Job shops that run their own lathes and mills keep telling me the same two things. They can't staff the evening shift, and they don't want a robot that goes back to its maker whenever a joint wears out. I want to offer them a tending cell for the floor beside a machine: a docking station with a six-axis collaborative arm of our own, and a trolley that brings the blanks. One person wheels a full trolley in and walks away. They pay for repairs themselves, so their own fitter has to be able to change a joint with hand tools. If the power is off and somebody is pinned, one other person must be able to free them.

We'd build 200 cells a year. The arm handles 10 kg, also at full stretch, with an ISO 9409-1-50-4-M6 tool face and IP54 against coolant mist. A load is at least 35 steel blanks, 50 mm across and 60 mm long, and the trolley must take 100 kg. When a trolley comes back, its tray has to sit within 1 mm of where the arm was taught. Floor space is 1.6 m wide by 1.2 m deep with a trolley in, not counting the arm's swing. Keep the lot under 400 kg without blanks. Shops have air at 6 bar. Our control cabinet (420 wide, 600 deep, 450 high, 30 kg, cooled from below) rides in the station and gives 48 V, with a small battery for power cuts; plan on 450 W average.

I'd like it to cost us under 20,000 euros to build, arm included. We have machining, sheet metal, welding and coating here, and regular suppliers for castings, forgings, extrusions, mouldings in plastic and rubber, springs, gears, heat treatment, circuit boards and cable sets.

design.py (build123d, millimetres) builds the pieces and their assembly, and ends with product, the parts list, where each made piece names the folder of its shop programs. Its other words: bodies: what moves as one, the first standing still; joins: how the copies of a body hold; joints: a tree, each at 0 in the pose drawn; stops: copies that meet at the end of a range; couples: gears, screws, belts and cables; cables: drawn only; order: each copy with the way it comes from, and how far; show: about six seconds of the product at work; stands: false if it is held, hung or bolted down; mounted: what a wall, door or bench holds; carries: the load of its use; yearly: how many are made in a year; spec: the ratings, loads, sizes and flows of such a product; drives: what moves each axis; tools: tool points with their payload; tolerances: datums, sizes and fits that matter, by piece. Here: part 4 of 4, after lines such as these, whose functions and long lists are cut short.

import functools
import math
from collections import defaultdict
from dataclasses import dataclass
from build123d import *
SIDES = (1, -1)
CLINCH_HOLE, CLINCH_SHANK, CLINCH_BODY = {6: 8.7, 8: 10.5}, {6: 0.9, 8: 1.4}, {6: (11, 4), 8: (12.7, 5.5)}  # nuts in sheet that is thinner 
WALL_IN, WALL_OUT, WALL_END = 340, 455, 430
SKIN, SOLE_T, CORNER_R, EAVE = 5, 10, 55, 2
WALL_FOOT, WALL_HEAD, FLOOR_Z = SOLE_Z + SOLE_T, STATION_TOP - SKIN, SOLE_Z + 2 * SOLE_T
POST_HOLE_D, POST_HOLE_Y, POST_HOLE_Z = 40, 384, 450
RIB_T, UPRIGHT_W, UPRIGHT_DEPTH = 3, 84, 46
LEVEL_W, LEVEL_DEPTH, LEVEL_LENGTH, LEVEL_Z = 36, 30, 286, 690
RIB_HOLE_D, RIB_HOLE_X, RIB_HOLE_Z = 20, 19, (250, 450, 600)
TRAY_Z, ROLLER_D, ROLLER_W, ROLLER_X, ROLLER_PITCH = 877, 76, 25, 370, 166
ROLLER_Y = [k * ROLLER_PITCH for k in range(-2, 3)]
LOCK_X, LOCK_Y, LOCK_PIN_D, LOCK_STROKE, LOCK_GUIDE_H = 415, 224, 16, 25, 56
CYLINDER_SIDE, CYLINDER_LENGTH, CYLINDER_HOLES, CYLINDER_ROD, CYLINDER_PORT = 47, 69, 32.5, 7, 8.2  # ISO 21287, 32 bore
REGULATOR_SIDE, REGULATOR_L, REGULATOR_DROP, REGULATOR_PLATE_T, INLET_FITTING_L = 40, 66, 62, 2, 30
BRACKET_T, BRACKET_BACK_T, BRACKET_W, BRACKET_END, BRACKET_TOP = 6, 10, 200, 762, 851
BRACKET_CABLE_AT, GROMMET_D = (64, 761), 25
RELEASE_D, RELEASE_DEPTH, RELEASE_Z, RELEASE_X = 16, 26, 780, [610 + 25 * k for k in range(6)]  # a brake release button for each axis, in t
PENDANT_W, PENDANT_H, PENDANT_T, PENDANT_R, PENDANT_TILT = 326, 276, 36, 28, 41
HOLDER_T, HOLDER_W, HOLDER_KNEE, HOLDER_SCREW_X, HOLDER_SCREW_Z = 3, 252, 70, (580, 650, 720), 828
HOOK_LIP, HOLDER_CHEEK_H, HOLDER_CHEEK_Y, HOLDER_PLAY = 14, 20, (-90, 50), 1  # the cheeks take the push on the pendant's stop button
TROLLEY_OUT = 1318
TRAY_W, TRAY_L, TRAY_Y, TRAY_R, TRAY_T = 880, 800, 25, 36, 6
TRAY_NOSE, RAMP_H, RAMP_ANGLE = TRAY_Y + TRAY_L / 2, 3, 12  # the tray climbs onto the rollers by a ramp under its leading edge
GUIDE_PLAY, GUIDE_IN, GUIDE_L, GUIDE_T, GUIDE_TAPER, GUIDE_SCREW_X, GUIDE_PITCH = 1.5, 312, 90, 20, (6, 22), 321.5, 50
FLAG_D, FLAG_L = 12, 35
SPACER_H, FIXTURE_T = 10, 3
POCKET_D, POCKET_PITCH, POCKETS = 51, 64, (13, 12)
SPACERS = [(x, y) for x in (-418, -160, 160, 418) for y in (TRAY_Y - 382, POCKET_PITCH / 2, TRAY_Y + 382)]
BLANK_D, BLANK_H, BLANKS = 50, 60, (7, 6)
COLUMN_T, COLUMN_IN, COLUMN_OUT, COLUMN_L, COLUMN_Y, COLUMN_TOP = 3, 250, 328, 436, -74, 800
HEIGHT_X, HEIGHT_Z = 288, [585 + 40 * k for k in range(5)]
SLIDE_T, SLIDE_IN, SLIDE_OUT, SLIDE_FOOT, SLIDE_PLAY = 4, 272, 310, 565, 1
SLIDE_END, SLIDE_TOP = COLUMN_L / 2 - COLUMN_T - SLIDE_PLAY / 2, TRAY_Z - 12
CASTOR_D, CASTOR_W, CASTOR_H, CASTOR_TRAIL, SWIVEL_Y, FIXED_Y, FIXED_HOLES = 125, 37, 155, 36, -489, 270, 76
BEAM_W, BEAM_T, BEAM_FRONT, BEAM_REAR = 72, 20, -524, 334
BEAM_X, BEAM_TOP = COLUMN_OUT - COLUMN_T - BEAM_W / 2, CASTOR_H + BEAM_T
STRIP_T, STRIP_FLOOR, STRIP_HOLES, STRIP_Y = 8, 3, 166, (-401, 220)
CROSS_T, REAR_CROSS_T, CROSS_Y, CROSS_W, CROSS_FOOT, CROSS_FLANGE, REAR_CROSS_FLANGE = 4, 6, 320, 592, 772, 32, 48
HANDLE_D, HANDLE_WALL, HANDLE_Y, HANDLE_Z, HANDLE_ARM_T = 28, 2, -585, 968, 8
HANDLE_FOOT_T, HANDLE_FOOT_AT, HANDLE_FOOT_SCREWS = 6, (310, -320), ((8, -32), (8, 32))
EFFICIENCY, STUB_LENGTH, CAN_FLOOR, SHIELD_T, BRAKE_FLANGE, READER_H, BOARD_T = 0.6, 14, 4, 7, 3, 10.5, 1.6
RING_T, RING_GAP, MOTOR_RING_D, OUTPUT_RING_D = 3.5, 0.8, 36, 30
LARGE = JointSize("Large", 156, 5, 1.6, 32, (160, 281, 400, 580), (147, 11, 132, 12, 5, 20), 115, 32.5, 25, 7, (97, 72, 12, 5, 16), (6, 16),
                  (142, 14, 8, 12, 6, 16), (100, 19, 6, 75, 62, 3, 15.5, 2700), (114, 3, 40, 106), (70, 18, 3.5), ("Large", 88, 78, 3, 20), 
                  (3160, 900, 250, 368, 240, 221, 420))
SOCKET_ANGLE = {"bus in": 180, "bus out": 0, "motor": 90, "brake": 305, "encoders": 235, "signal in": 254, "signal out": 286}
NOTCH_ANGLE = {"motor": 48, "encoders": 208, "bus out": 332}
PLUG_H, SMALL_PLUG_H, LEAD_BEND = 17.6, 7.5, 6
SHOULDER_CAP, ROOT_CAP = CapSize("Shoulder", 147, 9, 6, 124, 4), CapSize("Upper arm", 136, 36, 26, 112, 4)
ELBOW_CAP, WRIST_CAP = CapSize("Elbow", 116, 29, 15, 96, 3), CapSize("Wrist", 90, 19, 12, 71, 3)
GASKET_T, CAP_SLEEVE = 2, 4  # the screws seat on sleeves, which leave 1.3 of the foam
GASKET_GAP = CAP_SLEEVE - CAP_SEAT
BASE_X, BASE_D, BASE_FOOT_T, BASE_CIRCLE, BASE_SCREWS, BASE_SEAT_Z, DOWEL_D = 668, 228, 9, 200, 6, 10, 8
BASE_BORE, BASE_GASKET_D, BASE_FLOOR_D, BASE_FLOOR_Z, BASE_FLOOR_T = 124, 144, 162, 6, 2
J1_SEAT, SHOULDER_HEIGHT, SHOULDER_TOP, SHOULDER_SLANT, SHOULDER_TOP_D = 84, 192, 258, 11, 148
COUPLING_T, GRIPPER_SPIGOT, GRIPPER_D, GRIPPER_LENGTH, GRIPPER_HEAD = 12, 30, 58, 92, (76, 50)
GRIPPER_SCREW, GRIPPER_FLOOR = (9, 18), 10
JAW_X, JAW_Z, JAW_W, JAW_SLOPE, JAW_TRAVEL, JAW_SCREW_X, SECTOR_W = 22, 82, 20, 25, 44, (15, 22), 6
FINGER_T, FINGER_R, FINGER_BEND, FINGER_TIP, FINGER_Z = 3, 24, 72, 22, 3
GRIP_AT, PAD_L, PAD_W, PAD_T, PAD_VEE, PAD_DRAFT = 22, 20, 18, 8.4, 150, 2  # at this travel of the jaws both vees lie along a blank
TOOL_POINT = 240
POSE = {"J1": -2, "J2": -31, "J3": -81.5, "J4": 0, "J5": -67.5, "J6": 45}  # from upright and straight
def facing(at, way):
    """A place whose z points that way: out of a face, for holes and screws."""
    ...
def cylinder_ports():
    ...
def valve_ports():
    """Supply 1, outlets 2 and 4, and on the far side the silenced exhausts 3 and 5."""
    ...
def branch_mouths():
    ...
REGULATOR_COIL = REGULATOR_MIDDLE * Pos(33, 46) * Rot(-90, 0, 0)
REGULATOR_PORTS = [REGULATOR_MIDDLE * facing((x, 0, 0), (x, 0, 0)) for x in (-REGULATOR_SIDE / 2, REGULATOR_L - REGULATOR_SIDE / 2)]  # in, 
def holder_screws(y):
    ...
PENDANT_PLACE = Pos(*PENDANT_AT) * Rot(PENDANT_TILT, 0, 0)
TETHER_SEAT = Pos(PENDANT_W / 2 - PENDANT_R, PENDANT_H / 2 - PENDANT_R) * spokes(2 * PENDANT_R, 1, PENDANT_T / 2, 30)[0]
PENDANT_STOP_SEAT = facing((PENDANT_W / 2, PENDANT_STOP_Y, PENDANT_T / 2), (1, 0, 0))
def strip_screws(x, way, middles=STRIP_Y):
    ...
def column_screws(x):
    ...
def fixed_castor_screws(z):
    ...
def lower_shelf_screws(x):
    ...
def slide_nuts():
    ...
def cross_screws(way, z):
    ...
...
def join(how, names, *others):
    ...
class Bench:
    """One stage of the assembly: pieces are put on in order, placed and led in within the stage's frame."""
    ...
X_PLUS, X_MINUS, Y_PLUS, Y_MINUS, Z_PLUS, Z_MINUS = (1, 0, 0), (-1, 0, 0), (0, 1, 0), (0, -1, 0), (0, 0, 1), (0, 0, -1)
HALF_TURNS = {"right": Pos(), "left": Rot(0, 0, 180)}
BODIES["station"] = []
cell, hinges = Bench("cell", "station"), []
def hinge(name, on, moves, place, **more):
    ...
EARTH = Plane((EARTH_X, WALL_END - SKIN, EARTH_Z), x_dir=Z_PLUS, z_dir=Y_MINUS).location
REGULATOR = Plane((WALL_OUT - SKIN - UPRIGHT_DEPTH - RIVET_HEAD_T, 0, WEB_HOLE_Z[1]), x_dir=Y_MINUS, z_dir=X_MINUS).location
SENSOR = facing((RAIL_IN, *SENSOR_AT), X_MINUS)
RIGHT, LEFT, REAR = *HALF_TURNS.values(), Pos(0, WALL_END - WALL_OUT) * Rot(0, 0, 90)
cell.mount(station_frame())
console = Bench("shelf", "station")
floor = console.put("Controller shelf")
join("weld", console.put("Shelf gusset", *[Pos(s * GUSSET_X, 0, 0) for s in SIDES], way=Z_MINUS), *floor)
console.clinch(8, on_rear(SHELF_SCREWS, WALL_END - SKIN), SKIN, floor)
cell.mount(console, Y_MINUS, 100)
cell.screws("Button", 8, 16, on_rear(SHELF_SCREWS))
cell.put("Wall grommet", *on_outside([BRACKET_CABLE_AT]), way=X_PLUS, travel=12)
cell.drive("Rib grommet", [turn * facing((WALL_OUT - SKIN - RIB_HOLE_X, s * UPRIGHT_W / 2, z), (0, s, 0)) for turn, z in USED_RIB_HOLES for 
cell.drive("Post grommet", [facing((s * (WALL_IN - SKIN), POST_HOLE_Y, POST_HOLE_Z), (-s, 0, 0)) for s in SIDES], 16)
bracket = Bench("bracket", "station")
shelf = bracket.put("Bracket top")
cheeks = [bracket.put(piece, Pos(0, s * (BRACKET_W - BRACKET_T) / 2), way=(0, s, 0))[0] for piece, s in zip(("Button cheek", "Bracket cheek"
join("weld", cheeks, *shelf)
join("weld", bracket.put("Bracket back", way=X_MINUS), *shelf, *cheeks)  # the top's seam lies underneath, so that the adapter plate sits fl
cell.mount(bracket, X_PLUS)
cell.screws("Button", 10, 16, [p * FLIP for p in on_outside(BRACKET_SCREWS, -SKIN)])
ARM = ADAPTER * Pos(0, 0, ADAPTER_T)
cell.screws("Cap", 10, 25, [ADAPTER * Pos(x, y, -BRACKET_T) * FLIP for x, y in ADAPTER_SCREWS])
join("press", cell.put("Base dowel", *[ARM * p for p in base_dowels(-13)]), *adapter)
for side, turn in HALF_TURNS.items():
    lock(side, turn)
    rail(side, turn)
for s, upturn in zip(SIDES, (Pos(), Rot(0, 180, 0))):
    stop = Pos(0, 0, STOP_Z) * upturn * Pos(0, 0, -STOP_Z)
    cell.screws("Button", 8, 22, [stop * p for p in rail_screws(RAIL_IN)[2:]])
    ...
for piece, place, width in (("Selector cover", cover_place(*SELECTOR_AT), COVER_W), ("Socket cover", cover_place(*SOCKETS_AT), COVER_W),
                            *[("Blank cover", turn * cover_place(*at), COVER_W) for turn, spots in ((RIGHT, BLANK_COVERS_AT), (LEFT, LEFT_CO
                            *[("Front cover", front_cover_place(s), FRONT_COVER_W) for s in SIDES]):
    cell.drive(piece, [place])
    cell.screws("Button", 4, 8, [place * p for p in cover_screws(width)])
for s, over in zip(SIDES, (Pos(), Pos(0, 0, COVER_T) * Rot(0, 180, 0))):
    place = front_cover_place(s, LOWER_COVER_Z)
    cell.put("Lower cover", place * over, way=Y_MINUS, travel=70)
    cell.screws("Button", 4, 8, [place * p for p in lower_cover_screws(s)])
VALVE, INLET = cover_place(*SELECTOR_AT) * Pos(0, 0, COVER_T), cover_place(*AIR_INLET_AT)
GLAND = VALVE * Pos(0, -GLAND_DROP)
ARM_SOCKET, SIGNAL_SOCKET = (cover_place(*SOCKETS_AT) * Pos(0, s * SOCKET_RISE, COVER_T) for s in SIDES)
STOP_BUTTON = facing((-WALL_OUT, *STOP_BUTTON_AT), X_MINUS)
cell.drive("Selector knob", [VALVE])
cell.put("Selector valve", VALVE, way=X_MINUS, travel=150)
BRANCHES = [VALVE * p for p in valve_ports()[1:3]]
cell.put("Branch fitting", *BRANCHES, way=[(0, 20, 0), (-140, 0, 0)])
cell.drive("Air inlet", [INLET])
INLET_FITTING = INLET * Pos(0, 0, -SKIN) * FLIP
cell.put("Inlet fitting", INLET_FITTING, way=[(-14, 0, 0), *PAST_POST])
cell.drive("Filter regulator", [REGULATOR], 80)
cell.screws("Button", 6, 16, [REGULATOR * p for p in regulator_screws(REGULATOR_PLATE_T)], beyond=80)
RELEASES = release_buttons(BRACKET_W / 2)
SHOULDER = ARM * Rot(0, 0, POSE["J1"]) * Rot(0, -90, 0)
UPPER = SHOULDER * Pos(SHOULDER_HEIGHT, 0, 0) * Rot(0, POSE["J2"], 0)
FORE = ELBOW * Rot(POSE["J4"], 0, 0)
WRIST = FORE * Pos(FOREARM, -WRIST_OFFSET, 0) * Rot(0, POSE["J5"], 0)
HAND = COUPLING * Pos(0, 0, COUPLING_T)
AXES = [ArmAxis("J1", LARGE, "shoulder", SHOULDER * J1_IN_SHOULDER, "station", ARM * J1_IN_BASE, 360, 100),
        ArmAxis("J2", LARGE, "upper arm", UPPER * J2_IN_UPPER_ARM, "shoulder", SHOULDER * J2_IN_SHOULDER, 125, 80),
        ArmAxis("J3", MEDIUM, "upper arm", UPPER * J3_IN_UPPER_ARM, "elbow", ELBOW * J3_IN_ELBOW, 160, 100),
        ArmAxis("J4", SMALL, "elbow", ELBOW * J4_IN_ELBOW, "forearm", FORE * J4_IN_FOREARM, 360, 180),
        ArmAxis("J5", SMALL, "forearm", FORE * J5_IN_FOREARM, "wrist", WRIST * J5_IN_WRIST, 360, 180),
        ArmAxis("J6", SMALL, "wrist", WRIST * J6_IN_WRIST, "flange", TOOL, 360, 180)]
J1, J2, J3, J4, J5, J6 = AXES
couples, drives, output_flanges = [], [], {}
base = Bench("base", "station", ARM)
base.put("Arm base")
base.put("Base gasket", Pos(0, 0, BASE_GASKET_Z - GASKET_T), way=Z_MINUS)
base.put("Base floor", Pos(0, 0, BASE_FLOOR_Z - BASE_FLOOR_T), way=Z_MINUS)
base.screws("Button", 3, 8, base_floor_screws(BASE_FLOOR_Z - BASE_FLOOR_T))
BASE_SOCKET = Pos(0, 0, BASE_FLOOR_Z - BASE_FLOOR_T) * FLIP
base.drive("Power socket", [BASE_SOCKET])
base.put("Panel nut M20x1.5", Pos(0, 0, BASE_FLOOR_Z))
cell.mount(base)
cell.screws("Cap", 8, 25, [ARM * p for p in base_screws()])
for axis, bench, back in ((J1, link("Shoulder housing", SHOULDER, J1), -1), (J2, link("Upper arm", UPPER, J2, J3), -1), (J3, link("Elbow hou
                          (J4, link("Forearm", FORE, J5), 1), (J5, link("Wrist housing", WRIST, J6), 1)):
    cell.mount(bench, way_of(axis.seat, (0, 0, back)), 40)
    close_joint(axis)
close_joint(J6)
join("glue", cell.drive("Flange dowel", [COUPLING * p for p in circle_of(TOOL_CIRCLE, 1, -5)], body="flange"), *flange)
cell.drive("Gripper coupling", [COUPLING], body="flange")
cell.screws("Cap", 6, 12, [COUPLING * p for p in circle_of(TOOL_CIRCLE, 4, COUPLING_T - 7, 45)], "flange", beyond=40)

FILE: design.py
for c, body, rim in ((SHOULDER_CAP, "shoulder", SHOULDER * SHOULDER_RIM), (ROOT_CAP, "upper arm", UPPER * ROOT_RIM), (ELBOW_CAP, "upper arm", UPPER * ELBOW_RIM),
                     (WRIST_CAP, "forearm", FORE * FOREARM_RIM), (WRIST_CAP, "wrist", WRIST * WRIST_RIM)):
    cell.drive(f"{c.name} gasket", [rim], body=body)
    cell.drive(f"{c.name} cap", [rim * Pos(0, 0, GASKET_GAP)], body=body)
    heads = [rim * p for p in cap_screws(c, CAP_SLEEVE)]
    cell.drive(f"Cap sleeve M{c.thread}", heads, body=body)
    cell.screws("Cap", c.thread, 10, heads, body, lock="nylon patch")

gripper = Bench("gripper", "flange", HAND)
JAWS = {f"finger {k + 1}": Rot(0, 0, 180 * k) * Pos(JAW_X, 0, JAW_Z) * Rot(0, -JAW_SLOPE, 0) for k in range(2)}
gripper.lead(gripper.copy("Gripper body") + [gripper.copy("Gripper jaw", at, body=body)[0] for body, at in JAWS.items()], (0, 0, 1), 60)
for body, at in JAWS.items():
    finger = gripper.put("Finger", at, way=way_of(at), body=body)
    gripper.screws("Button", 3, 8, [at * Pos(x, 0, FINGER_Z + FINGER_T) for x in JAW_SCREW_X], body)
    join("glue", gripper.drive("Finger pad", [at * finger_tip() * Pos(FINGER_TIP / 2 + 1, 0, 0)], 10, body), *finger)
cell.mount(gripper, way_of(HAND), 30)
cell.screws("Cap", 4, 20, [HAND * p for p in gripper_screws(GRIPPER_FLOOR)], "flange", beyond=2 * GRIPPER_LENGTH)

holder = cell.put("Pendant holder", way=Y_MINUS)
cell.screws("Button", 6, 10, holder_screws(-BRACKET_W / 2 - HOLDER_T))
pendant = cell.lead(cell.copy("Pendant case", PENDANT_PLACE) + cell.copy("Pendant screen", PENDANT_PLACE) + cell.copy("Pendant stop button", PENDANT_PLACE * PENDANT_STOP_SEAT)
                    + cell.copy("Stylus tether", PENDANT_PLACE * TETHER_SEAT), [way_of(PENDANT_PLACE, move) for move in ((0, HOOK_LIP - 1, 0), (0, 0, 80))], None)
join("rests", pendant[:1], *holder)

TROLLEY = Pos(0, -TROLLEY_OUT, 0)
trolley, top = Bench("trolley", "trolley", TROLLEY), Bench("tray", "trolley", TROLLEY)
COLUMNS = {side: Pos(0, COLUMN_Y, 0) * turn for side, turn in HALF_TURNS.items()}
trolley.put("Lower shelf", Pos(0, COLUMN_Y, 0))
for (side, column), s in zip(COLUMNS.items(), SIDES):
    leg = Bench(f"{side} beam", "trolley", TROLLEY * Pos(s * BEAM_X, 0, 0))
    leg.put("Wheel beam")
    swivel, fixed, axle = Pos(0, SWIVEL_Y, CASTOR_H), Pos(0, FIXED_Y, CASTOR_H), Pos(0, 0, CASTOR_D / 2 - CASTOR_H) * Rot(0, 90, 0)
    trailing = swivel * Pos(0, -CASTOR_TRAIL) * axle
    leg.lead(leg.copy("Swivel castor head", swivel) + leg.copy("Swivel castor fork", swivel, body=f"{side} fork") + leg.copy("Swivel castor wheel", trailing, body=f"{side} handle wheel"), Z_MINUS, 30)
    leg.lead(leg.copy("Fixed castor fork", fixed) + leg.copy("Fixed castor wheel", fixed * axle, body=f"{side} leading wheel"), Z_MINUS, 30)
    leg.screws("Countersunk", 8, 30, [Pos(0, FIXED_Y) * p for p in fixed_castor_screws(BEAM_TOP)])
    for way in SIDES:
        leg.drive("Rub strip", [Plane((way * BEAM_W / 2, y, BEAM_TOP - BEAM_T / 2), x_dir=Y_PLUS, z_dir=(way, 0, 0)).location for y in STRIP_Y])
        leg.sleeved("Strip sleeve", 12, strip_screws(way * (BEAM_W / 2 + STRIP_FLOOR), way))
    hinge(f"{side} swivel", "trolley", f"{side} fork", leg.frame * swivel)
    hinge(f"{side} handle wheel", f"{side} fork", f"{side} handle wheel", leg.frame * trailing)
    hinge(f"{side} leading wheel", "trolley", f"{side} leading wheel", leg.frame * fixed * axle)
    post = Bench(f"{side} column", "trolley", TROLLEY * column)
    post.clinch(6, lower_shelf_screws(COLUMN_IN), COLUMN_T, post.put("Column"))
    trolley.mount(post, (s, 0, 0))
    trolley.screws("Button", 6, 10, [column * p for p in lower_shelf_screws(COLUMN_IN - COLUMN_T)])
    trolley.mount(leg, Z_MINUS, 40)
    trolley.screws("Countersunk", 4, 12, [column * p for p in column_screws(COLUMN_OUT)])

tray = top.put("Tray base")
for piece, s in zip(("Locating bush", "Slotted bush"), SIDES):
    join("press", top.put(piece, Pos(s * LOCK_X, s * LOCK_Y, TRAY_Z) * Rot(0, 0, math.degrees(math.atan2(LOCK_Y, LOCK_X))), way=Z_MINUS), *tray)
top.put("Guide block", *guide_places(), way=Z_MINUS)
flagged, *plain = guide_screws(-GUIDE_T)
top.drive("Guide sleeve", [flagged])
top.drive("Sensor flag", [flagged])
top.screws("Cap", 6, 60, [flagged * Pos(0, 0, FLAG_L)])
top.sleeved("Guide sleeve", 25, plain)
top.put("Front cross member", way=Z_MINUS)
top.screws("Button", 6, 10, cross_screws(-1, TRAY_Z - CROSS_T))
top.put("Rear cross member", way=Z_MINUS)
top.screws("Button", 6, 12, cross_screws(1, TRAY_Z - REAR_CROSS_T))
slides, frame = [], Bench("slide frame", "trolley", TROLLEY * Pos(0, COLUMN_Y + SLIDE_PLAY / 2, 0))
for side, turn in HALF_TURNS.items():
    slide = Bench(f"{side} slide", "trolley", frame.frame * turn)
    slides += slide.put("Column slide")
    slide.clinch(8, slide_nuts(), SLIDE_T, slides[-1:])
    frame.mount(slide, way_of(turn, X_PLUS))
for s in SIDES:
    join("weld", frame.put("Slide brace", Pos(0, s * (SLIDE_END + SLIDE_T / 2), 0), way=(0, s, 0)), *slides)
top.mount(frame, Z_MINUS)
top.screws("Button", 6, 10, slide_screws(TRAY_Z - SLIDE_T))
handle = Bench("handle", "trolley", TROLLEY)
grip = handle.put("Handle tube", Pos(0, HANDLE_Y, HANDLE_Z))
for s, foot in zip(SIDES, handle_foot_places()):
    join("weld", handle.put("Handle arm", Pos(s * (CROSS_W + HANDLE_ARM_T) / 2, 0, 0), way=(s, 0, 0)), *grip, *handle.put("Handle foot", foot))
top.mount(handle, Y_MINUS, 120)
top.screws("Button", 6, 12, handle_foot_screws(-HANDLE_FOOT_T))
top.screws("Button", 8, 12, [p for s in SIDES for p in handle_screws(s, CROSS_W / 2 - CROSS_T)])
trolley.mount(top, travel=260)
trolley.screws("Button", 8, 12, [Pos(s * HEIGHT_X, COLUMN_Y + COLUMN_L / 2, z) * Rot(-90, 0, 0) for s in SIDES for z in HEIGHT_Z[::4]])
trolley.drive("Height knob", [facing((-HEIGHT_X, COLUMN_Y - COLUMN_L / 2 + COLUMN_T + SLIDE_PLAY + SLIDE_T - CLINCH_SHANK[8], HEIGHT_Z[2]), Y_MINUS)])
DECK = TRAY_Z + TRAY_T
trolley.put("Plate spacer", *[Pos(x, y, DECK) for x, y in SPACERS])
trolley.put("Fixture plate", Pos(0, 0, DECK + SPACER_H))
trolley.screws("Button", 6, 20, [Pos(x, y, DECK + SPACER_H + FIXTURE_T) for x, y in SPACERS])
join("rests", trolley.put("Blank", *[Pos(0, 0, DECK) * p for p in GridLocations(2 * POCKET_PITCH, 2 * POCKET_PITCH, *BLANKS)]), *tray)
cell.mount(trolley, Y_MINUS, 100)


# ---- Cables and hoses

def run(d, finish, *legs):
    """A cable through legs (body, frame, [(point, direction), ...])."""
    return {"d": d, "finish": finish,
            "through": [[body, list((frame * Pos(*point)).position), list(Vector(way_of(frame, way)).normalized())] for body, frame, points in legs for point, way in points]}


def backward(legs):
    return [(body, frame, [(point, tuple(-v for v in way)) for point, way in points[::-1]]) for body, frame, points in legs[::-1]]


def on_board(s, r, angle, height=0):
    return Vector(r, 0, s.board_back - height).rotate(Axis.Z, angle)


def socket_at(s, name):
    """Where the leads leave its plug."""
    return on_board(s, socket_r(s, name), SOCKET_ANGLE[name], PLUG_H if name in ("bus in", "bus out", "motor") else SMALL_PLUG_H)


def notch_at(s, name):
    return on_board(s, s.board[1] / 2 - 2, NOTCH_ANGLE[name])


def arch(s, a, b):
    """From a, out toward the cap, over the plugs, and in again at b."""
    top, way = s.board_back - PLUG_H, Vector(b.X - a.X, b.Y - a.Y)
    rise = lambda p, along: [(Vector(p.X, p.Y, top), along)] * (p.Z > top + 1)
    over = lambda p, side: (Vector(p.X, p.Y, top - LEAD_BEND) + way.normalized() * (side * LEAD_BEND), way)
    return [(a, Z_MINUS), *rise(a, Z_MINUS), over(a, 1), over(b, -1), *rise(b, Z_PLUS), (b, Z_PLUS)]


def through_joint(axis, y, sockets):
    """From the output's face through the cable tube and the board's grommet, and round into its socket."""
    s, aside = axis.size, Vector(0, y)
    return [(axis.other, axis.seat, [((0, y, s.out_z), Z_MINUS)]), (axis.holder, axis.seat, arch(s, on_board(s, 0, 0) + aside, socket_at(s, f"{sockets} in") + aside))]


def from_board(axis, y, sockets, *points, notch=True):
    """From the other socket, through the notch, and on through points (x, y, height over the board, direction) of the cartridge."""
    s, aside = axis.size, Vector(y, 0).rotate(Axis.Z, 60 if notch else 90)
    socket = socket_at(s, f"{sockets} out") + aside
    start = arch(s, socket, notch_at(s, "bus out") + aside) if notch else [(socket, Z_MINUS)]
    return [(axis.holder, axis.seat, start + [((x, across + y, s.board_z + z), way) for x, across, z, way in points])]


def bus(y, sockets):
    """One lead's seven stretches, from the base's connector to the last board, and on to the gripper."""
    shoulder = J1_SEAT - SHOULDER_HEIGHT - LARGE.board_z
    through, onward = functools.partial(through_joint, y=y, sockets=sockets), lambda axis, way, *points, **more: from_board(axis, way * y, sockets, *points, **more)
    return [[("station", J1.seat, [((0, y, J1_SEAT - BASE_FLOOR_Z - 20), Z_MINUS)]), *through(J1)],
            onward(J1, 1, (44, 0, -30, X_PLUS), (62, 0, -12, (1, 0, 1.5)), (84, 0, shoulder, X_PLUS), notch=False) + through(J2),
            onward(J2, 1, (48, -18, 20, (1, 0.2, 0.8)), (76, -8, 38, (1, 0.3, 0.5)), (200, 0, 72, X_PLUS))
            + backward(onward(J3, -1, (45, -17, 16, (1, 0.4, 1)), (66, -6, 30, (1, 0.3, 0.4)), (200, 0, 60, X_PLUS))),
            backward(through(J3)) + backward(onward(J4, 1, (24, 0, -48, Z_MINUS), notch=False)),
            backward(through(J4)) + backward(onward(J5, -1, (34, -10, 14, (1, 0.5, 1)), (52, -2, 26, (1, 0.2, 0.4)), (110, 0, 40, X_PLUS))),
            backward(through(J5)) + backward(onward(J6, 1, (34, -10, 17, (0.5, 0.4, 1)), (39, -3, 31, (0.4, 0.3, 1)), (51, 0, 42.5, X_PLUS))),
            backward(through(J6)) + [("flange", HAND, [((0, y, -2), Z_PLUS)])]]


def joint_leads(axis):
    """Leads of motor, brake and encoders. The brake's shares the notch of the bus."""
    s = axis.size

    def lead(d, finish, name, notch, *start, aside=0, pin=0):
        turn = lambda *point: Vector(*point).rotate(Axis.Z, NOTCH_ANGLE[notch])
        points = [(turn(r, aside, z), turn(*way)) for r, z, way in start]
        return run(d, finish, (axis.holder, axis.seat, points + arch(s, notch_at(s, notch) + turn(0, aside), socket_at(s, name) + Vector(pin, 0))))

    winding = (s.lead[0], s.can_z + 2.5, Z_MINUS), (s.lead[0], s.shield_z - BRAKE_FLANGE, Z_MINUS)
    return [*[lead(CORE_D, "orange rubber", "motor", "motor", *winding, aside=k * (s.lead[1] - CORE_D) / 2.4, pin=-5 * k) for k in (-1, 0, 1)],
            lead(1.2, "blue rubber", "brake", "bus out", (s.brake[0] / 2 - 1, s.shield_z - s.brake[1], Z_MINUS), aside=-2.8),
            lead(1.2, "grey rubber", "encoders", "encoders", (MOTOR_RING_D / 2 + 1, s.reader_z - 2, X_PLUS))]


def in_station(*points):
    return "station", Pos(), list(points)


def mouth(place, depth=0, way=1):
    return "station", place, [((0, 0, depth), (0, 0, way))]


def through_rib(turn, z, way, inward=0):
    """Through both holes of a wall's upright rib, along y for the right wall; turn gives the others."""
    points = [turn * Pos(WALL_OUT - SKIN - RIB_HOLE_X - inward, s * way * (UPRIGHT_W / 2 + 12), z) for s in (-1, 1)]
    return [(tuple(p.position), way_of(turn, (0, way, 0))) for p in points]


def to_lock(k, side, port):
    """An air hose from the k-th mouth of a branch fitting to a cylinder; the far one lies through both rear posts and the ribs."""
    shift = 7 * port - 3.5
    end = HALF_TURNS[side] * Pos(LOCK_X, LOCK_Y, WALL_HEAD - LOCK_GUIDE_H) * cylinder_ports()[port]
    z = POST_HOLE_Z + shift
    if side == "right":
        way = [*through_rib(RIGHT, RIB_HOLE_Z[2] + shift, 1), ((400 - 8 * port, 110, LEVEL_Z), (0, 0.3, 1))]
    else:
        way = [*through_rib(RIGHT, z, 1), ((400, 330, z), Y_PLUS), ((WALL_IN, POST_HOLE_Y, z), X_MINUS), *through_rib(REAR, z, 1), ((-WALL_IN, POST_HOLE_Y, z), X_MINUS),
               ((-400, 330, z), Y_MINUS), *through_rib(LEFT, z, 1), ((8 * port - 400, -120, LEVEL_Z), (0, 0, 1))]
    return run(6, "light grey plastic", mouth(BRANCHES[port] * branch_mouths()[k], -14), in_station(*way), mouth(end, 14, -1))


def to_signal_socket(d, finish, *legs):
    return run(d, finish, *legs, mouth(SIGNAL_SOCKET, -22))


def post_way(y):
    """From the rear wall into the right post, and down to the sockets."""
    return [((WALL_IN - 12, POST_HOLE_Y + y, POST_HOLE_Z - 10), X_PLUS), ((WALL_IN + 12, POST_HOLE_Y + y, POST_HOLE_Z - 10), X_PLUS), ((392, 362 + y, 370), Z_MINUS), ((390, 316 + y, 300), Z_MINUS)]


def across(y, inward):
    """From the left wall, through its rib, its post and the rear wall's rib, on to the sockets."""
    z = POST_HOLE_Z - 10
    return [*through_rib(LEFT, POST_HOLE_Z, -1, inward), ((y - 394, 330, z), Y_PLUS), ((-WALL_IN, POST_HOLE_Y + y, z), X_PLUS), *through_rib(REAR, POST_HOLE_Z, -1, inward), *post_way(y)]


LOCK_SENSOR = facing((LOCK_X - CYLINDER_SIDE / 2, LOCK_Y, WALL_HEAD - LOCK_GUIDE_H - 12), X_MINUS)

# Supply, from the controller's cabinet, which holds the mains, the fuses and a two-channel safety controller with inputs for a floor scanner:
#   Motors: 48 V, 21 A (the paths are planned within 1 kW) behind a 25 A breaker and two safety contactors, with the braking resistor on the arm's side of these; 4 mm2 to the base's connector.
#     From there to J6, three cores of 0.75 mm2 and three contacts a pole (red, black), the same all the way. Each pole's cores lie side by side.
#   Signal lead (white), four cores of 0.2 mm2 (AWG 24, 1 mm over the insulation, for the JST ZE contacts and their 2 A): CAN; AUX, 48 V fused at 2 A, always on and held up through a power cut
#     by the buffer battery that also keeps the controller alive, for logic, encoders and the gripper (0.8 A in all); SAFE, 48 V fused at 2 A, through the same contactors.
#     Only SAFE feeds the brakes (0.2 A each), and without it each board cuts its gate drivers' 12 V. No turning motor can feed it.
#   Brake release, by six hold-to-run buttons on the bracket: one contact of each feeds SAFE from AUX, past the open contactors, and the other names its axis to the controller; that board alone opens its brake.
#     The motors' 48 V stays off, so one person can move the arm by hand after a stop or a power cut. Over 5 degrees a second the board shorts the winding, so that a link only sinks.
#   24 V, fused at 2 A, to the signal socket, for the pendant, the trolley sensor, the air valve and both lock sensors.
#   Both channels of both stop buttons (pendant and left wall) drop the contactors: that takes the torque off and closes all brakes.
#   Earth comes by the power socket to the welded walls.
# Each joint: motor (15.5, 9.8 or 4.4 A; 22, 16 or 7.2 A at peak; three cores a phase on J1 to J3) and its thermistor by the orange leads, brake by the blue lead (AWG 26), both encoders by the grey lead (AWG 28).
#   A second controller on each board reads the output's encoder and the currents, checks speed and torque against the first, and cuts gates and brake by itself.
#   The turn counters keep their count without power. The boards of J1 to J3, J5 and J6 lie under caps; that of J4 comes out with its cartridge, on slack leads.
# Air, 6 bar: inlet, its fitting, filter regulator with its valve, selector valve, a branch on each outlet, a restrictor at each port of both lock cylinders.
# The small plugs, and the passages inside regulator, valves and cylinders, aren't drawn
CORE_D = 1.6
GROMMET_Y, GROMMET_Z = BRACKET_CABLE_AT
cables = [
    run(11, "black rubber", mouth(ARM_SOCKET, -22, -1),
        in_station(((380, 255, 370), (0, -1, 1)), ((385, 80, 660), (0, 0, 1)), *[((WALL_OUT + x, GROMMET_Y, GROMMET_Z - 3), X_PLUS) for x in (-15, 30)], ((BASE_X, 0, 835), (0, 0, 1))),
        mouth(ARM * BASE_SOCKET, 4, -1)),
    *[run(CORE_D, "red rubber", *legs) for legs in bus(1.6, "bus")[:-1]],
    *[run(CORE_D, "black rubber", *legs) for legs in bus(0, "bus")],
    *[run(1.2, "white rubber", *legs) for legs in bus(-1.6, "signal")],
    *[lead for axis in AXES for lead in joint_leads(axis)],
    to_signal_socket(6, "white rubber", mouth(PENDANT_PLACE * facing((0, -PENDANT_H / 2, PENDANT_T / 2), Y_MINUS), -12),
                     in_station(((650, -385, 630), (-0.5, 0.3, -1)), ((560, -270, 480), (-1, 0.5, -0.8))), mouth(GLAND, 18, -1), mouth(GLAND, -9, -1),
                     in_station(((400, -190, 400), (0, 0.5, -1)), *through_rib(RIGHT, RIB_HOLE_Z[0] + 4, 1), ((385, 270, 264), Y_PLUS))),
    to_signal_socket(5, "grey rubber", mouth(STOP_BUTTON, -47, -1), in_station(((-385, -240, 600), (0, 1, -1)), *across(4, 4.8))),
    to_signal_socket(3, "grey rubber", mouth(LEFT * LOCK_SENSOR), in_station(((-376, -220, 770), Z_MINUS), ((-400, -150, 560), (-0.2, 0.5, -1)), *across(-2, -5))),
    to_signal_socket(3, "grey rubber", mouth(LOCK_SENSOR), in_station(((376, 226, 770), Z_MINUS), ((380, 300, 300), Z_MINUS))),
    to_signal_socket(4, "black rubber", mouth(SENSOR, -32, -1), in_station(((382, 252, 816), Z_MINUS), ((374, 304, 300), Z_MINUS))),
    to_signal_socket(3, "black rubber", mouth(REGULATOR * REGULATOR_COIL), in_station(((362, -10, 486), (-0.3, 1, 0)), ((358, 90, 450), (0, 1, -0.8)), ((372, 270, 280), (0.3, 1, -0.5)))),
    *[run(3, "grey rubber", mouth(a * Pos(0, 3), -RELEASE_DEPTH, -1), in_station(((a.position + b.position) / 2 + Vector(0, -RELEASE_DEPTH - 13), X_PLUS)), mouth(b * Pos(0, 3), -RELEASE_DEPTH))
      for a, b in zip(RELEASES, RELEASES[1:])],
    to_signal_socket(5, "grey rubber", mouth(RELEASES[0] * Pos(0, -3), -RELEASE_DEPTH, -1),
                     in_station(((570, 46, 776), X_MINUS), *[((WALL_OUT + x, GROMMET_Y, GROMMET_Z + 6), X_MINUS) for x in (30, -15)], ((372, 92, 670), Z_MINUS), ((368, 268, 340), (0, 1, -1.2)))),
    run(2.4, "#9acd32 rubber", ("station", EARTH, [((x, 0, 3), X_PLUS) for x in (16, 28)]), in_station(((396, 404, 384), (0.5, -1, 0)), ((408, 350, 340), (0, -1, -0.8))), mouth(ARM_SOCKET, -22)),
    run(6, "light grey plastic", *[mouth(INLET_FITTING, INLET_FITTING_L + z) for z in (-14, 2)], in_station(((384, 280, 192), Y_MINUS), ((384, 120, 340), (0, -1, 1.2))),
        *[mouth(REGULATOR * REGULATOR_PORTS[0], z, -1) for z in (12, -12)]),
    run(6, "light grey plastic", *[mouth(REGULATOR * REGULATOR_PORTS[1], z) for z in (-12, 12)], in_station(((405, -135, 445), (0.3, -0.6, 1))), mouth(VALVE * valve_ports()[0], -10, -1)),
    *[to_lock(k, side, port) for k, side in enumerate(HALF_TURNS) for port in range(2)],
]

# ---- Joints. The ranges are the arm's own: the controller's zones keep it off the station, and the hand off the shoulder.
CHAIN = ["station", "shoulder", "upper arm", "elbow", "forearm", "wrist", "flange"]
joints = []
for axis, on, moves, way in zip(AXES, CHAIN, CHAIN[1:], (-1, -1, -1, 1, -1, 1)):
    drawn = POSE[axis.name]
    joints.append({"name": axis.name, "type": "hinge", "on": on, "moves": moves, "at": list(axis.seat.position), "axis": way_of(axis.seat, (0, 0, way)),
                   "range": [-axis.limit - drawn, axis.limit - drawn]})
    hinge(f"{axis.name} rotor", axis.holder, f"{axis.name} rotor", axis.seat)
for body, at in JAWS.items():
    hinge(body, "flange", body, HAND * at * Rot(90, 0, 0), range=[0, JAW_TRAVEL])
couples.append({"follows": "finger 2", "drive": "finger 1", "ratio": 1, "between": ["Gripper jaw-2", "Gripper jaw-1"], "unit": True})
drives.append({"joint": "finger 1", "by": ["Gripper body-1", "Gripper jaw-1"], "rated": 14, "peak": 20, "speed": 60})
joints.append({"name": "trolley", "type": "slide", "on": "station", "moves": "trolley", "at": [0, -TROLLEY_OUT, TRAY_Z], "axis": list(Y_MINUS), "range": [-TROLLEY_OUT, 0], "comes_out": True})
for k, (side, turn) in enumerate(HALF_TURNS.items(), 1):
    joints.append({"name": f"{side} lock", "type": "slide", "on": "station", "moves": f"{side} lock pin", "at": list((turn * Pos(LOCK_X, LOCK_Y, WALL_HEAD)).position),
                   "axis": [0, 0, 1], "range": [0, LOCK_STROKE]})
    drives.append({"joint": f"{side} lock", "by": [f"Lock cylinder body-{k}", f"Lock cylinder rod-{k}"], "rated": 415, "peak": 483, "speed": 100})
WHEEL_TURN = -round(math.degrees(2 * TROLLEY_OUT / CASTOR_D))
ROLLER_TURNS = {f"{side} roller {k}": -s * round(math.degrees(2 * (TRAY_NOSE - s * y) / ROLLER_D)) for side, s in zip(HALF_TURNS, SIDES) for k, y in enumerate(ROLLER_Y, 1)}

@functools.cache
def shape(piece):
    return SHAPES[piece]()


def placed(piece):
    return [place * shape(piece) for place in PLACES[piece]]


if __name__ == "__main__":
    assembly = Compound(children=[
        *placed("Right panel"),  # Right panel
        *placed("Upright rib"),  # Upright rib
        *placed("Level rib"),  # Level rib
        *placed("Wall floor"),  # Wall floor
        *placed("Side cap"),  # Side cap
        *placed("Post lip"),  # Post lip
        *placed("Earth stud"),  # Earth stud
        *placed("Rear panel"),  # Rear panel
        *placed("Clinch nut M6"),  # Clinch nut M6
        *placed("Left panel"),  # Left panel
        *placed("Wall rivet nut M8"),  # Wall rivet nut M8
        *placed("Wall rivet nut M6"),  # Wall rivet nut M6
        *placed("Rib rivet nut M6"),  # Rib rivet nut M6
        *placed("Button screw M8x22, thread lock"),  # Button screw M8x22, thread lock
        *placed("Rear cap"),  # Rear cap
        *placed("Rear sole"),  # Rear sole
        *placed("Button screw M6x20, thread lock"),  # Button screw M6x20, thread lock
        *placed("Side sole"),  # Side sole
        *placed("Button screw M8x20, thread lock"),  # Button screw M8x20, thread lock
        *placed("Anchor plate"),  # Anchor plate
        *placed("Levelling foot"),  # Levelling foot
        *placed("Countersunk screw M8x16, thread lock"),  # Countersunk screw M8x16, thread lock
        *placed("Foot lock nut"),  # Foot lock nut
        *placed("Foot nut"),  # Foot nut
        *placed("Ring terminal"),  # Ring terminal
        *placed("Earth nut"),  # Earth nut
        *placed("Controller shelf"),  # Controller shelf
        *placed("Shelf gusset"),  # Shelf gusset
        *placed("Clinch nut M8"),  # Clinch nut M8
        *placed("Button screw M8x16, thread lock"),  # Button screw M8x16, thread lock
        *placed("Wall grommet"),  # Wall grommet
        *placed("Rib grommet"),  # Rib grommet
        *placed("Post grommet"),  # Post grommet
        *placed("Bracket top"),  # Bracket top
        *placed("Button cheek"),  # Button cheek
        *placed("Bracket cheek"),  # Bracket cheek
        *placed("Bracket back"),  # Bracket back
        *placed("Button screw M10x16, thread lock"),  # Button screw M10x16, thread lock
        *placed("Adapter plate"),  # Adapter plate
        *placed("Cap screw M10x25, thread lock"),  # Cap screw M10x25, thread lock
        *placed("Base dowel"),  # Base dowel
        *placed("Lock cylinder body"),  # Lock cylinder body
        *placed("Lock cylinder rod"),  # Lock cylinder rod
        *placed("Set screw M8x25, thread lock"),  # Set screw M8x25, thread lock
        *placed("Lock pin"),  # Lock pin
        *placed("Lock guide"),  # Lock guide
        *placed("Flow restrictor"),  # Flow restrictor
        *placed("Countersunk screw M6x70, thread lock"),  # Countersunk screw M6x70, thread lock
        *placed("Rail"),  # Rail
        *placed("Roller"),  # Roller
        *placed("Roller bearing inner ring"),  # Roller bearing inner ring
        *placed("Roller bearing outer ring"),  # Roller bearing outer ring
        *placed("Roller circlip"),  # Roller circlip
        *placed("Roller axle"),  # Roller axle
        *placed("Axle circlip"),  # Axle circlip
        *placed("Trolley sensor"),  # Trolley sensor
        *placed("Panel nut M12x1"),  # Panel nut M12x1
        *placed("Stop bracket"),  # Stop bracket
        *placed("Button screw M8x30, thread lock"),  # Button screw M8x30, thread lock
        *placed("Buffer"),  # Buffer
        *placed("Entry block"),  # Entry block
        *placed("Block sleeve"),  # Block sleeve
        *placed("Button screw M6x25, thread lock"),  # Button screw M6x25, thread lock
        *placed("Selector cover"),  # Selector cover
        *placed("Button screw M4x8, thread lock"),  # Button screw M4x8, thread lock
        *placed("Socket cover"),  # Socket cover
        *placed("Blank cover"),  # Blank cover
        *placed("Front cover"),  # Front cover
        *placed("Lower cover"),  # Lower cover
        *placed("Selector knob"),  # Selector knob
        *placed("Selector valve"),  # Selector valve
        *placed("Branch fitting"),  # Branch fitting
        *placed("Cable gland"),  # Cable gland
        *placed("Panel nut M12x1.5"),  # Panel nut M12x1.5
        *placed("Power socket"),  # Power socket
        *placed("Panel nut M20x1.5"),  # Panel nut M20x1.5
        *placed("Signal socket"),  # Signal socket
        *placed("Air inlet"),  # Air inlet
        *placed("Inlet fitting"),  # Inlet fitting
        *placed("Filter regulator"),  # Filter regulator
        *placed("Button screw M6x16, thread lock"),  # Button screw M6x16, thread lock
        *placed("Brake release button"),  # Brake release button
        *placed("Panel nut M16x1"),  # Panel nut M16x1
        *placed("Emergency stop button"),  # Emergency stop button
        *placed("Panel nut M22x1.5"),  # Panel nut M22x1.5
        *placed("Arm base"),  # Arm base
        *placed("Base gasket"),  # Base gasket
        *placed("Base floor"),  # Base floor
        *placed("Button screw M3x8, thread lock"),  # Button screw M3x8, thread lock
        *placed("Cap screw M8x25, thread lock"),  # Cap screw M8x25, thread lock
        *placed("Shoulder housing"),  # Shoulder housing
        *placed("Large reducer housing"),  # Large reducer housing
        *placed("Large reducer output"),  # Large reducer output
        *placed("Large reducer input"),  # Large reducer input
        *placed("Large diamond pin"),  # Large diamond pin
        *placed("Large motor flange"),  # Large motor flange
        *placed("Countersunk screw M4x10, thread lock"),  # Countersunk screw M4x10, thread lock
        *placed("Rotor key"),  # Rotor key
        *placed("Large rotor shaft"),  # Large rotor shaft
        *placed("Large motor rotor"),  # Large motor rotor
        *placed("Set screw M4x10, thread lock"),  # Set screw M4x10, thread lock
        *placed("Large motor housing"),  # Large motor housing
        *placed("Large motor stator"),  # Large motor stator
        *placed("Large motor winding"),  # Large motor winding
        *placed("Rotor bearing 6805 inner ring"),  # Rotor bearing 6805 inner ring
        *placed("Rotor bearing 6805 outer ring"),  # Rotor bearing 6805 outer ring
        *placed("Large end shield"),  # Large end shield
        *placed("Cap screw M3x40, thread lock"),  # Cap screw M3x40, thread lock
        *placed("Large brake body"),  # Large brake body
        *placed("Large brake disc"),  # Large brake disc
        *placed("Large standoff"),  # Large standoff
        *placed("Motor encoder ring"),  # Motor encoder ring
        *placed("Set screw M2x6, thread lock"),  # Set screw M2x6, thread lock
        *placed("Large cable tube"),  # Large cable tube
        *placed("Large encoder read head"),  # Large encoder read head
        *placed("Tube bearing inner ring"),  # Tube bearing inner ring
        *placed("Tube bearing outer ring"),  # Tube bearing outer ring
        *placed("Output encoder ring"),  # Output encoder ring
        *placed("Heat bridge"),  # Heat bridge
        *placed("Cap screw M3x35, thread lock"),  # Cap screw M3x35, thread lock
        *placed("Thermal pad"),  # Thermal pad
        *placed("Large drive board"),  # Large drive board
        *placed("Bus plug"),  # Bus plug
        *placed("Large motor plug"),  # Large motor plug
        *placed("Board grommet"),  # Board grommet
        *placed("Cap screw M3x20, thread lock"),  # Cap screw M3x20, thread lock
        *placed("Cap screw M5x20, thread lock"),  # Cap screw M5x20, thread lock
        *placed("Large output flange"),  # Large output flange
        *placed("Cap screw M5x16, thread lock"),  # Cap screw M5x16, thread lock
        *placed("Upper arm"),  # Upper arm
        *placed("Medium reducer housing"),  # Medium reducer housing
        *placed("Medium reducer output"),  # Medium reducer output
        *placed("Medium reducer input"),  # Medium reducer input
        *placed("Medium diamond pin"),  # Medium diamond pin
        *placed("Medium motor flange"),  # Medium motor flange
        *placed("Countersunk screw M3x10, thread lock"),  # Countersunk screw M3x10, thread lock
        *placed("Medium rotor shaft"),  # Medium rotor shaft
        *placed("Medium motor rotor"),  # Medium motor rotor
        *placed("Set screw M3x5, thread lock"),  # Set screw M3x5, thread lock
        *placed("Medium motor housing"),  # Medium motor housing
        *placed("Medium motor stator"),  # Medium motor stator
        *placed("Medium motor winding"),  # Medium motor winding
        *placed("Medium end shield"),  # Medium end shield
        *placed("Medium brake body"),  # Medium brake body
        *placed("Medium brake disc"),  # Medium brake disc
        *placed("Medium standoff"),  # Medium standoff
        *placed("Medium cable tube"),  # Medium cable tube
        *placed("Cap screw M4x16, thread lock"),  # Cap screw M4x16, thread lock
        *placed("Medium output flange"),  # Medium output flange
        *placed("Cap screw M4x12, thread lock"),  # Cap screw M4x12, thread lock
        *placed("Elbow housing"),  # Elbow housing
        *placed("Small reducer housing"),  # Small reducer housing
        *placed("Small reducer output"),  # Small reducer output
        *placed("Small reducer input"),  # Small reducer input
        *placed("Small diamond pin"),  # Small diamond pin
        *placed("Small motor flange"),  # Small motor flange
        *placed("Small rotor shaft"),  # Small rotor shaft
        *placed("Small motor rotor"),  # Small motor rotor
        *placed("Small motor housing"),  # Small motor housing
        *placed("Small motor stator"),  # Small motor stator
        *placed("Small motor winding"),  # Small motor winding
        *placed("Small end shield"),  # Small end shield
        *placed("Cap screw M2x30, thread lock"),  # Cap screw M2x30, thread lock
        *placed("Small brake body"),  # Small brake body
        *placed("Small brake disc"),  # Small brake disc
        *placed("Small standoff"),  # Small standoff
        *placed("Small cable tube"),  # Small cable tube
        *placed("Small encoder read head"),  # Small encoder read head
        *placed("Small drive board"),  # Small drive board
        *placed("Small motor plug"),  # Small motor plug
        *placed("Cap screw M2.5x20, thread lock"),  # Cap screw M2.5x20, thread lock
        *placed("Cap screw M3x12, thread lock"),  # Cap screw M3x12, thread lock
        *placed("Small output flange"),  # Small output flange
        *placed("Cap screw M3x10, thread lock"),  # Cap screw M3x10, thread lock
        *placed("Forearm"),  # Forearm
        *placed("Wrist housing"),  # Wrist housing
        *placed("Large link pin"),  # Large link pin
        *placed("Countersunk screw M6x16, thread lock"),  # Countersunk screw M6x16, thread lock
        *placed("Large sealing band"),  # Large sealing band
        *placed("Medium link pin"),  # Medium link pin
        *placed("Countersunk screw M5x12, thread lock"),  # Countersunk screw M5x12, thread lock
        *placed("Medium sealing band"),  # Medium sealing band
        *placed("Small link pin"),  # Small link pin
        *placed("Small sealing band"),  # Small sealing band
        *placed("Tool flange"),  # Tool flange
        *placed("Flange dowel"),  # Flange dowel
        *placed("Gripper coupling"),  # Gripper coupling
        *placed("Cap screw M6x12, thread lock"),  # Cap screw M6x12, thread lock
        *placed("Shoulder gasket"),  # Shoulder gasket
        *placed("Shoulder cap"),  # Shoulder cap
        *placed("Cap sleeve M4"),  # Cap sleeve M4
        *placed("Cap screw M4x10, nylon patch"),  # Cap screw M4x10, nylon patch
        *placed("Upper arm gasket"),  # Upper arm gasket
        *placed("Upper arm cap"),  # Upper arm cap
        *placed("Elbow gasket"),  # Elbow gasket
        *placed("Elbow cap"),  # Elbow cap
        *placed("Cap sleeve M3"),  # Cap sleeve M3
        *placed("Cap screw M3x10, nylon patch"),  # Cap screw M3x10, nylon patch
        *placed("Wrist gasket"),  # Wrist gasket
        *placed("Wrist cap"),  # Wrist cap
        *placed("Gripper body"),  # Gripper body
        *placed("Gripper jaw"),  # Gripper jaw
        *placed("Finger"),  # Finger
        *placed("Finger pad"),  # Finger pad
        *placed("Cap screw M4x20, thread lock"),  # Cap screw M4x20, thread lock
        *placed("Pendant holder"),  # Pendant holder
        *placed("Button screw M6x10, thread lock"),  # Button screw M6x10, thread lock
        *placed("Pendant case"),  # Pendant case
        *placed("Pendant screen"),  # Pendant screen
        *placed("Pendant stop button"),  # Pendant stop button
        *placed("Stylus tether"),  # Stylus tether
        *placed("Lower shelf"),  # Lower shelf
        *placed("Wheel beam"),  # Wheel beam
        *placed("Swivel castor head"),  # Swivel castor head
        *placed("Swivel castor fork"),  # Swivel castor fork
        *placed("Swivel castor wheel"),  # Swivel castor wheel
        *placed("Fixed castor fork"),  # Fixed castor fork
        *placed("Fixed castor wheel"),  # Fixed castor wheel
        *placed("Countersunk screw M8x30, thread lock"),  # Countersunk screw M8x30, thread lock
        *placed("Rub strip"),  # Rub strip
        *placed("Strip sleeve"),  # Strip sleeve
        *placed("Button screw M6x12, thread lock"),  # Button screw M6x12, thread lock
        *placed("Column"),  # Column
        *placed("Countersunk screw M4x12, thread lock"),  # Countersunk screw M4x12, thread lock
        *placed("Tray base"),  # Tray base
        *placed("Locating bush"),  # Locating bush
        *placed("Slotted bush"),  # Slotted bush
        *placed("Guide block"),  # Guide block
        *placed("Guide sleeve"),  # Guide sleeve
        *placed("Sensor flag"),  # Sensor flag
        *placed("Cap screw M6x60, thread lock"),  # Cap screw M6x60, thread lock
        *placed("Front cross member"),  # Front cross member
        *placed("Rear cross member"),  # Rear cross member
        *placed("Column slide"),  # Column slide
        *placed("Slide brace"),  # Slide brace
        *placed("Handle tube"),  # Handle tube
        *placed("Handle arm"),  # Handle arm
        *placed("Handle foot"),  # Handle foot
        *placed("Button screw M8x12, thread lock"),  # Button screw M8x12, thread lock
        *placed("Height knob"),  # Height knob
        *placed("Plate spacer"),  # Plate spacer
        *placed("Fixture plate"),  # Fixture plate
        *placed("Blank"),  # Blank
    ])

product = {
    "name": "Cobot machine-tending cell with docking trolley",
    "yearly": 200,
    "pieces": PIECES,
    "bodies": BODIES,
    "joins": JOINS,
    "joints": joints + hinges,
    "stops": [{"joint": "trolley", "at": -TROLLEY_OUT, "between": ["Rear cross member-1", "Buffer-1"]}],
    "couples": couples,
    "drives": drives,
    "tools": [{"on": "Gripper body-1", "at": list((WRIST * Pos(TOOL_POINT, 0, 0)).position), "payload_kg": 10}],
    "cables": cables,
    "order": cell.steps,
    "tolerances": {"together": [[collar, f"{axis.size.name} output flange"] for collar, axis in
                                zip(("Arm base", "Shoulder housing", "Elbow housing", "Forearm", "Wrist housing", "Tool flange"), AXES)]},
    "stands": False,
    "mounted": [f"Anchor plate-{k}" for k in range(1, 5)],
    "carries": [{"on": ["Tray base-1"], "newtons": 1000}],
    "show": [
        {"move": {"trolley": -TROLLEY_OUT, **{f"{side} {wheel} wheel": WHEEL_TURN for side in HALF_TURNS for wheel in ("handle", "leading")}, **ROLLER_TURNS}, "seconds": 1.6},
        {"move": {"right lock": LOCK_STROKE, "left lock": LOCK_STROKE}, "seconds": 0.3},
        {"move": {"J1": 9.1, "J2": 5, "J3": -19.1, "J4": 0, "J5": 14.1, "J6": 7.1}, "seconds": 0.6},
        {"move": {"J1": 9.1, "J2": -3, "J3": -22.6, "J4": 0, "J5": 25.6, "J6": 7.1}, "seconds": 0.4},
        {"move": {"finger 1": GRIP_AT}, "seconds": 0.3},
        {"move": {"J1": 9.1, "J2": 5, "J3": -19.1, "J4": 0, "J5": 14.1, "J6": 7.1}, "seconds": 0.4},
        {"move": {"J1": -56.8, "J2": -3.3, "J3": 2.1, "J4": -123.5, "J5": 29, "J6": -4.8}, "seconds": 1.1},
        {"move": {"J1": -61.8, "J2": -13.4, "J3": 21, "J4": -117.4, "J5": 37.6, "J6": -14.1}, "seconds": 0.4},
        {"move": {"finger 1": 0}, "seconds": 0.3},
        {"move": {"J1": 0, "J2": 0, "J3": 0, "J4": 0, "J5": 0, "J6": 0}, "seconds": 1},
    ],
    # IP54 is the arm's rating; the walls are open toward the trolley
    "spec": {"grams": 336000, "volts": 48, "watts": 450, "ip": 54},
}
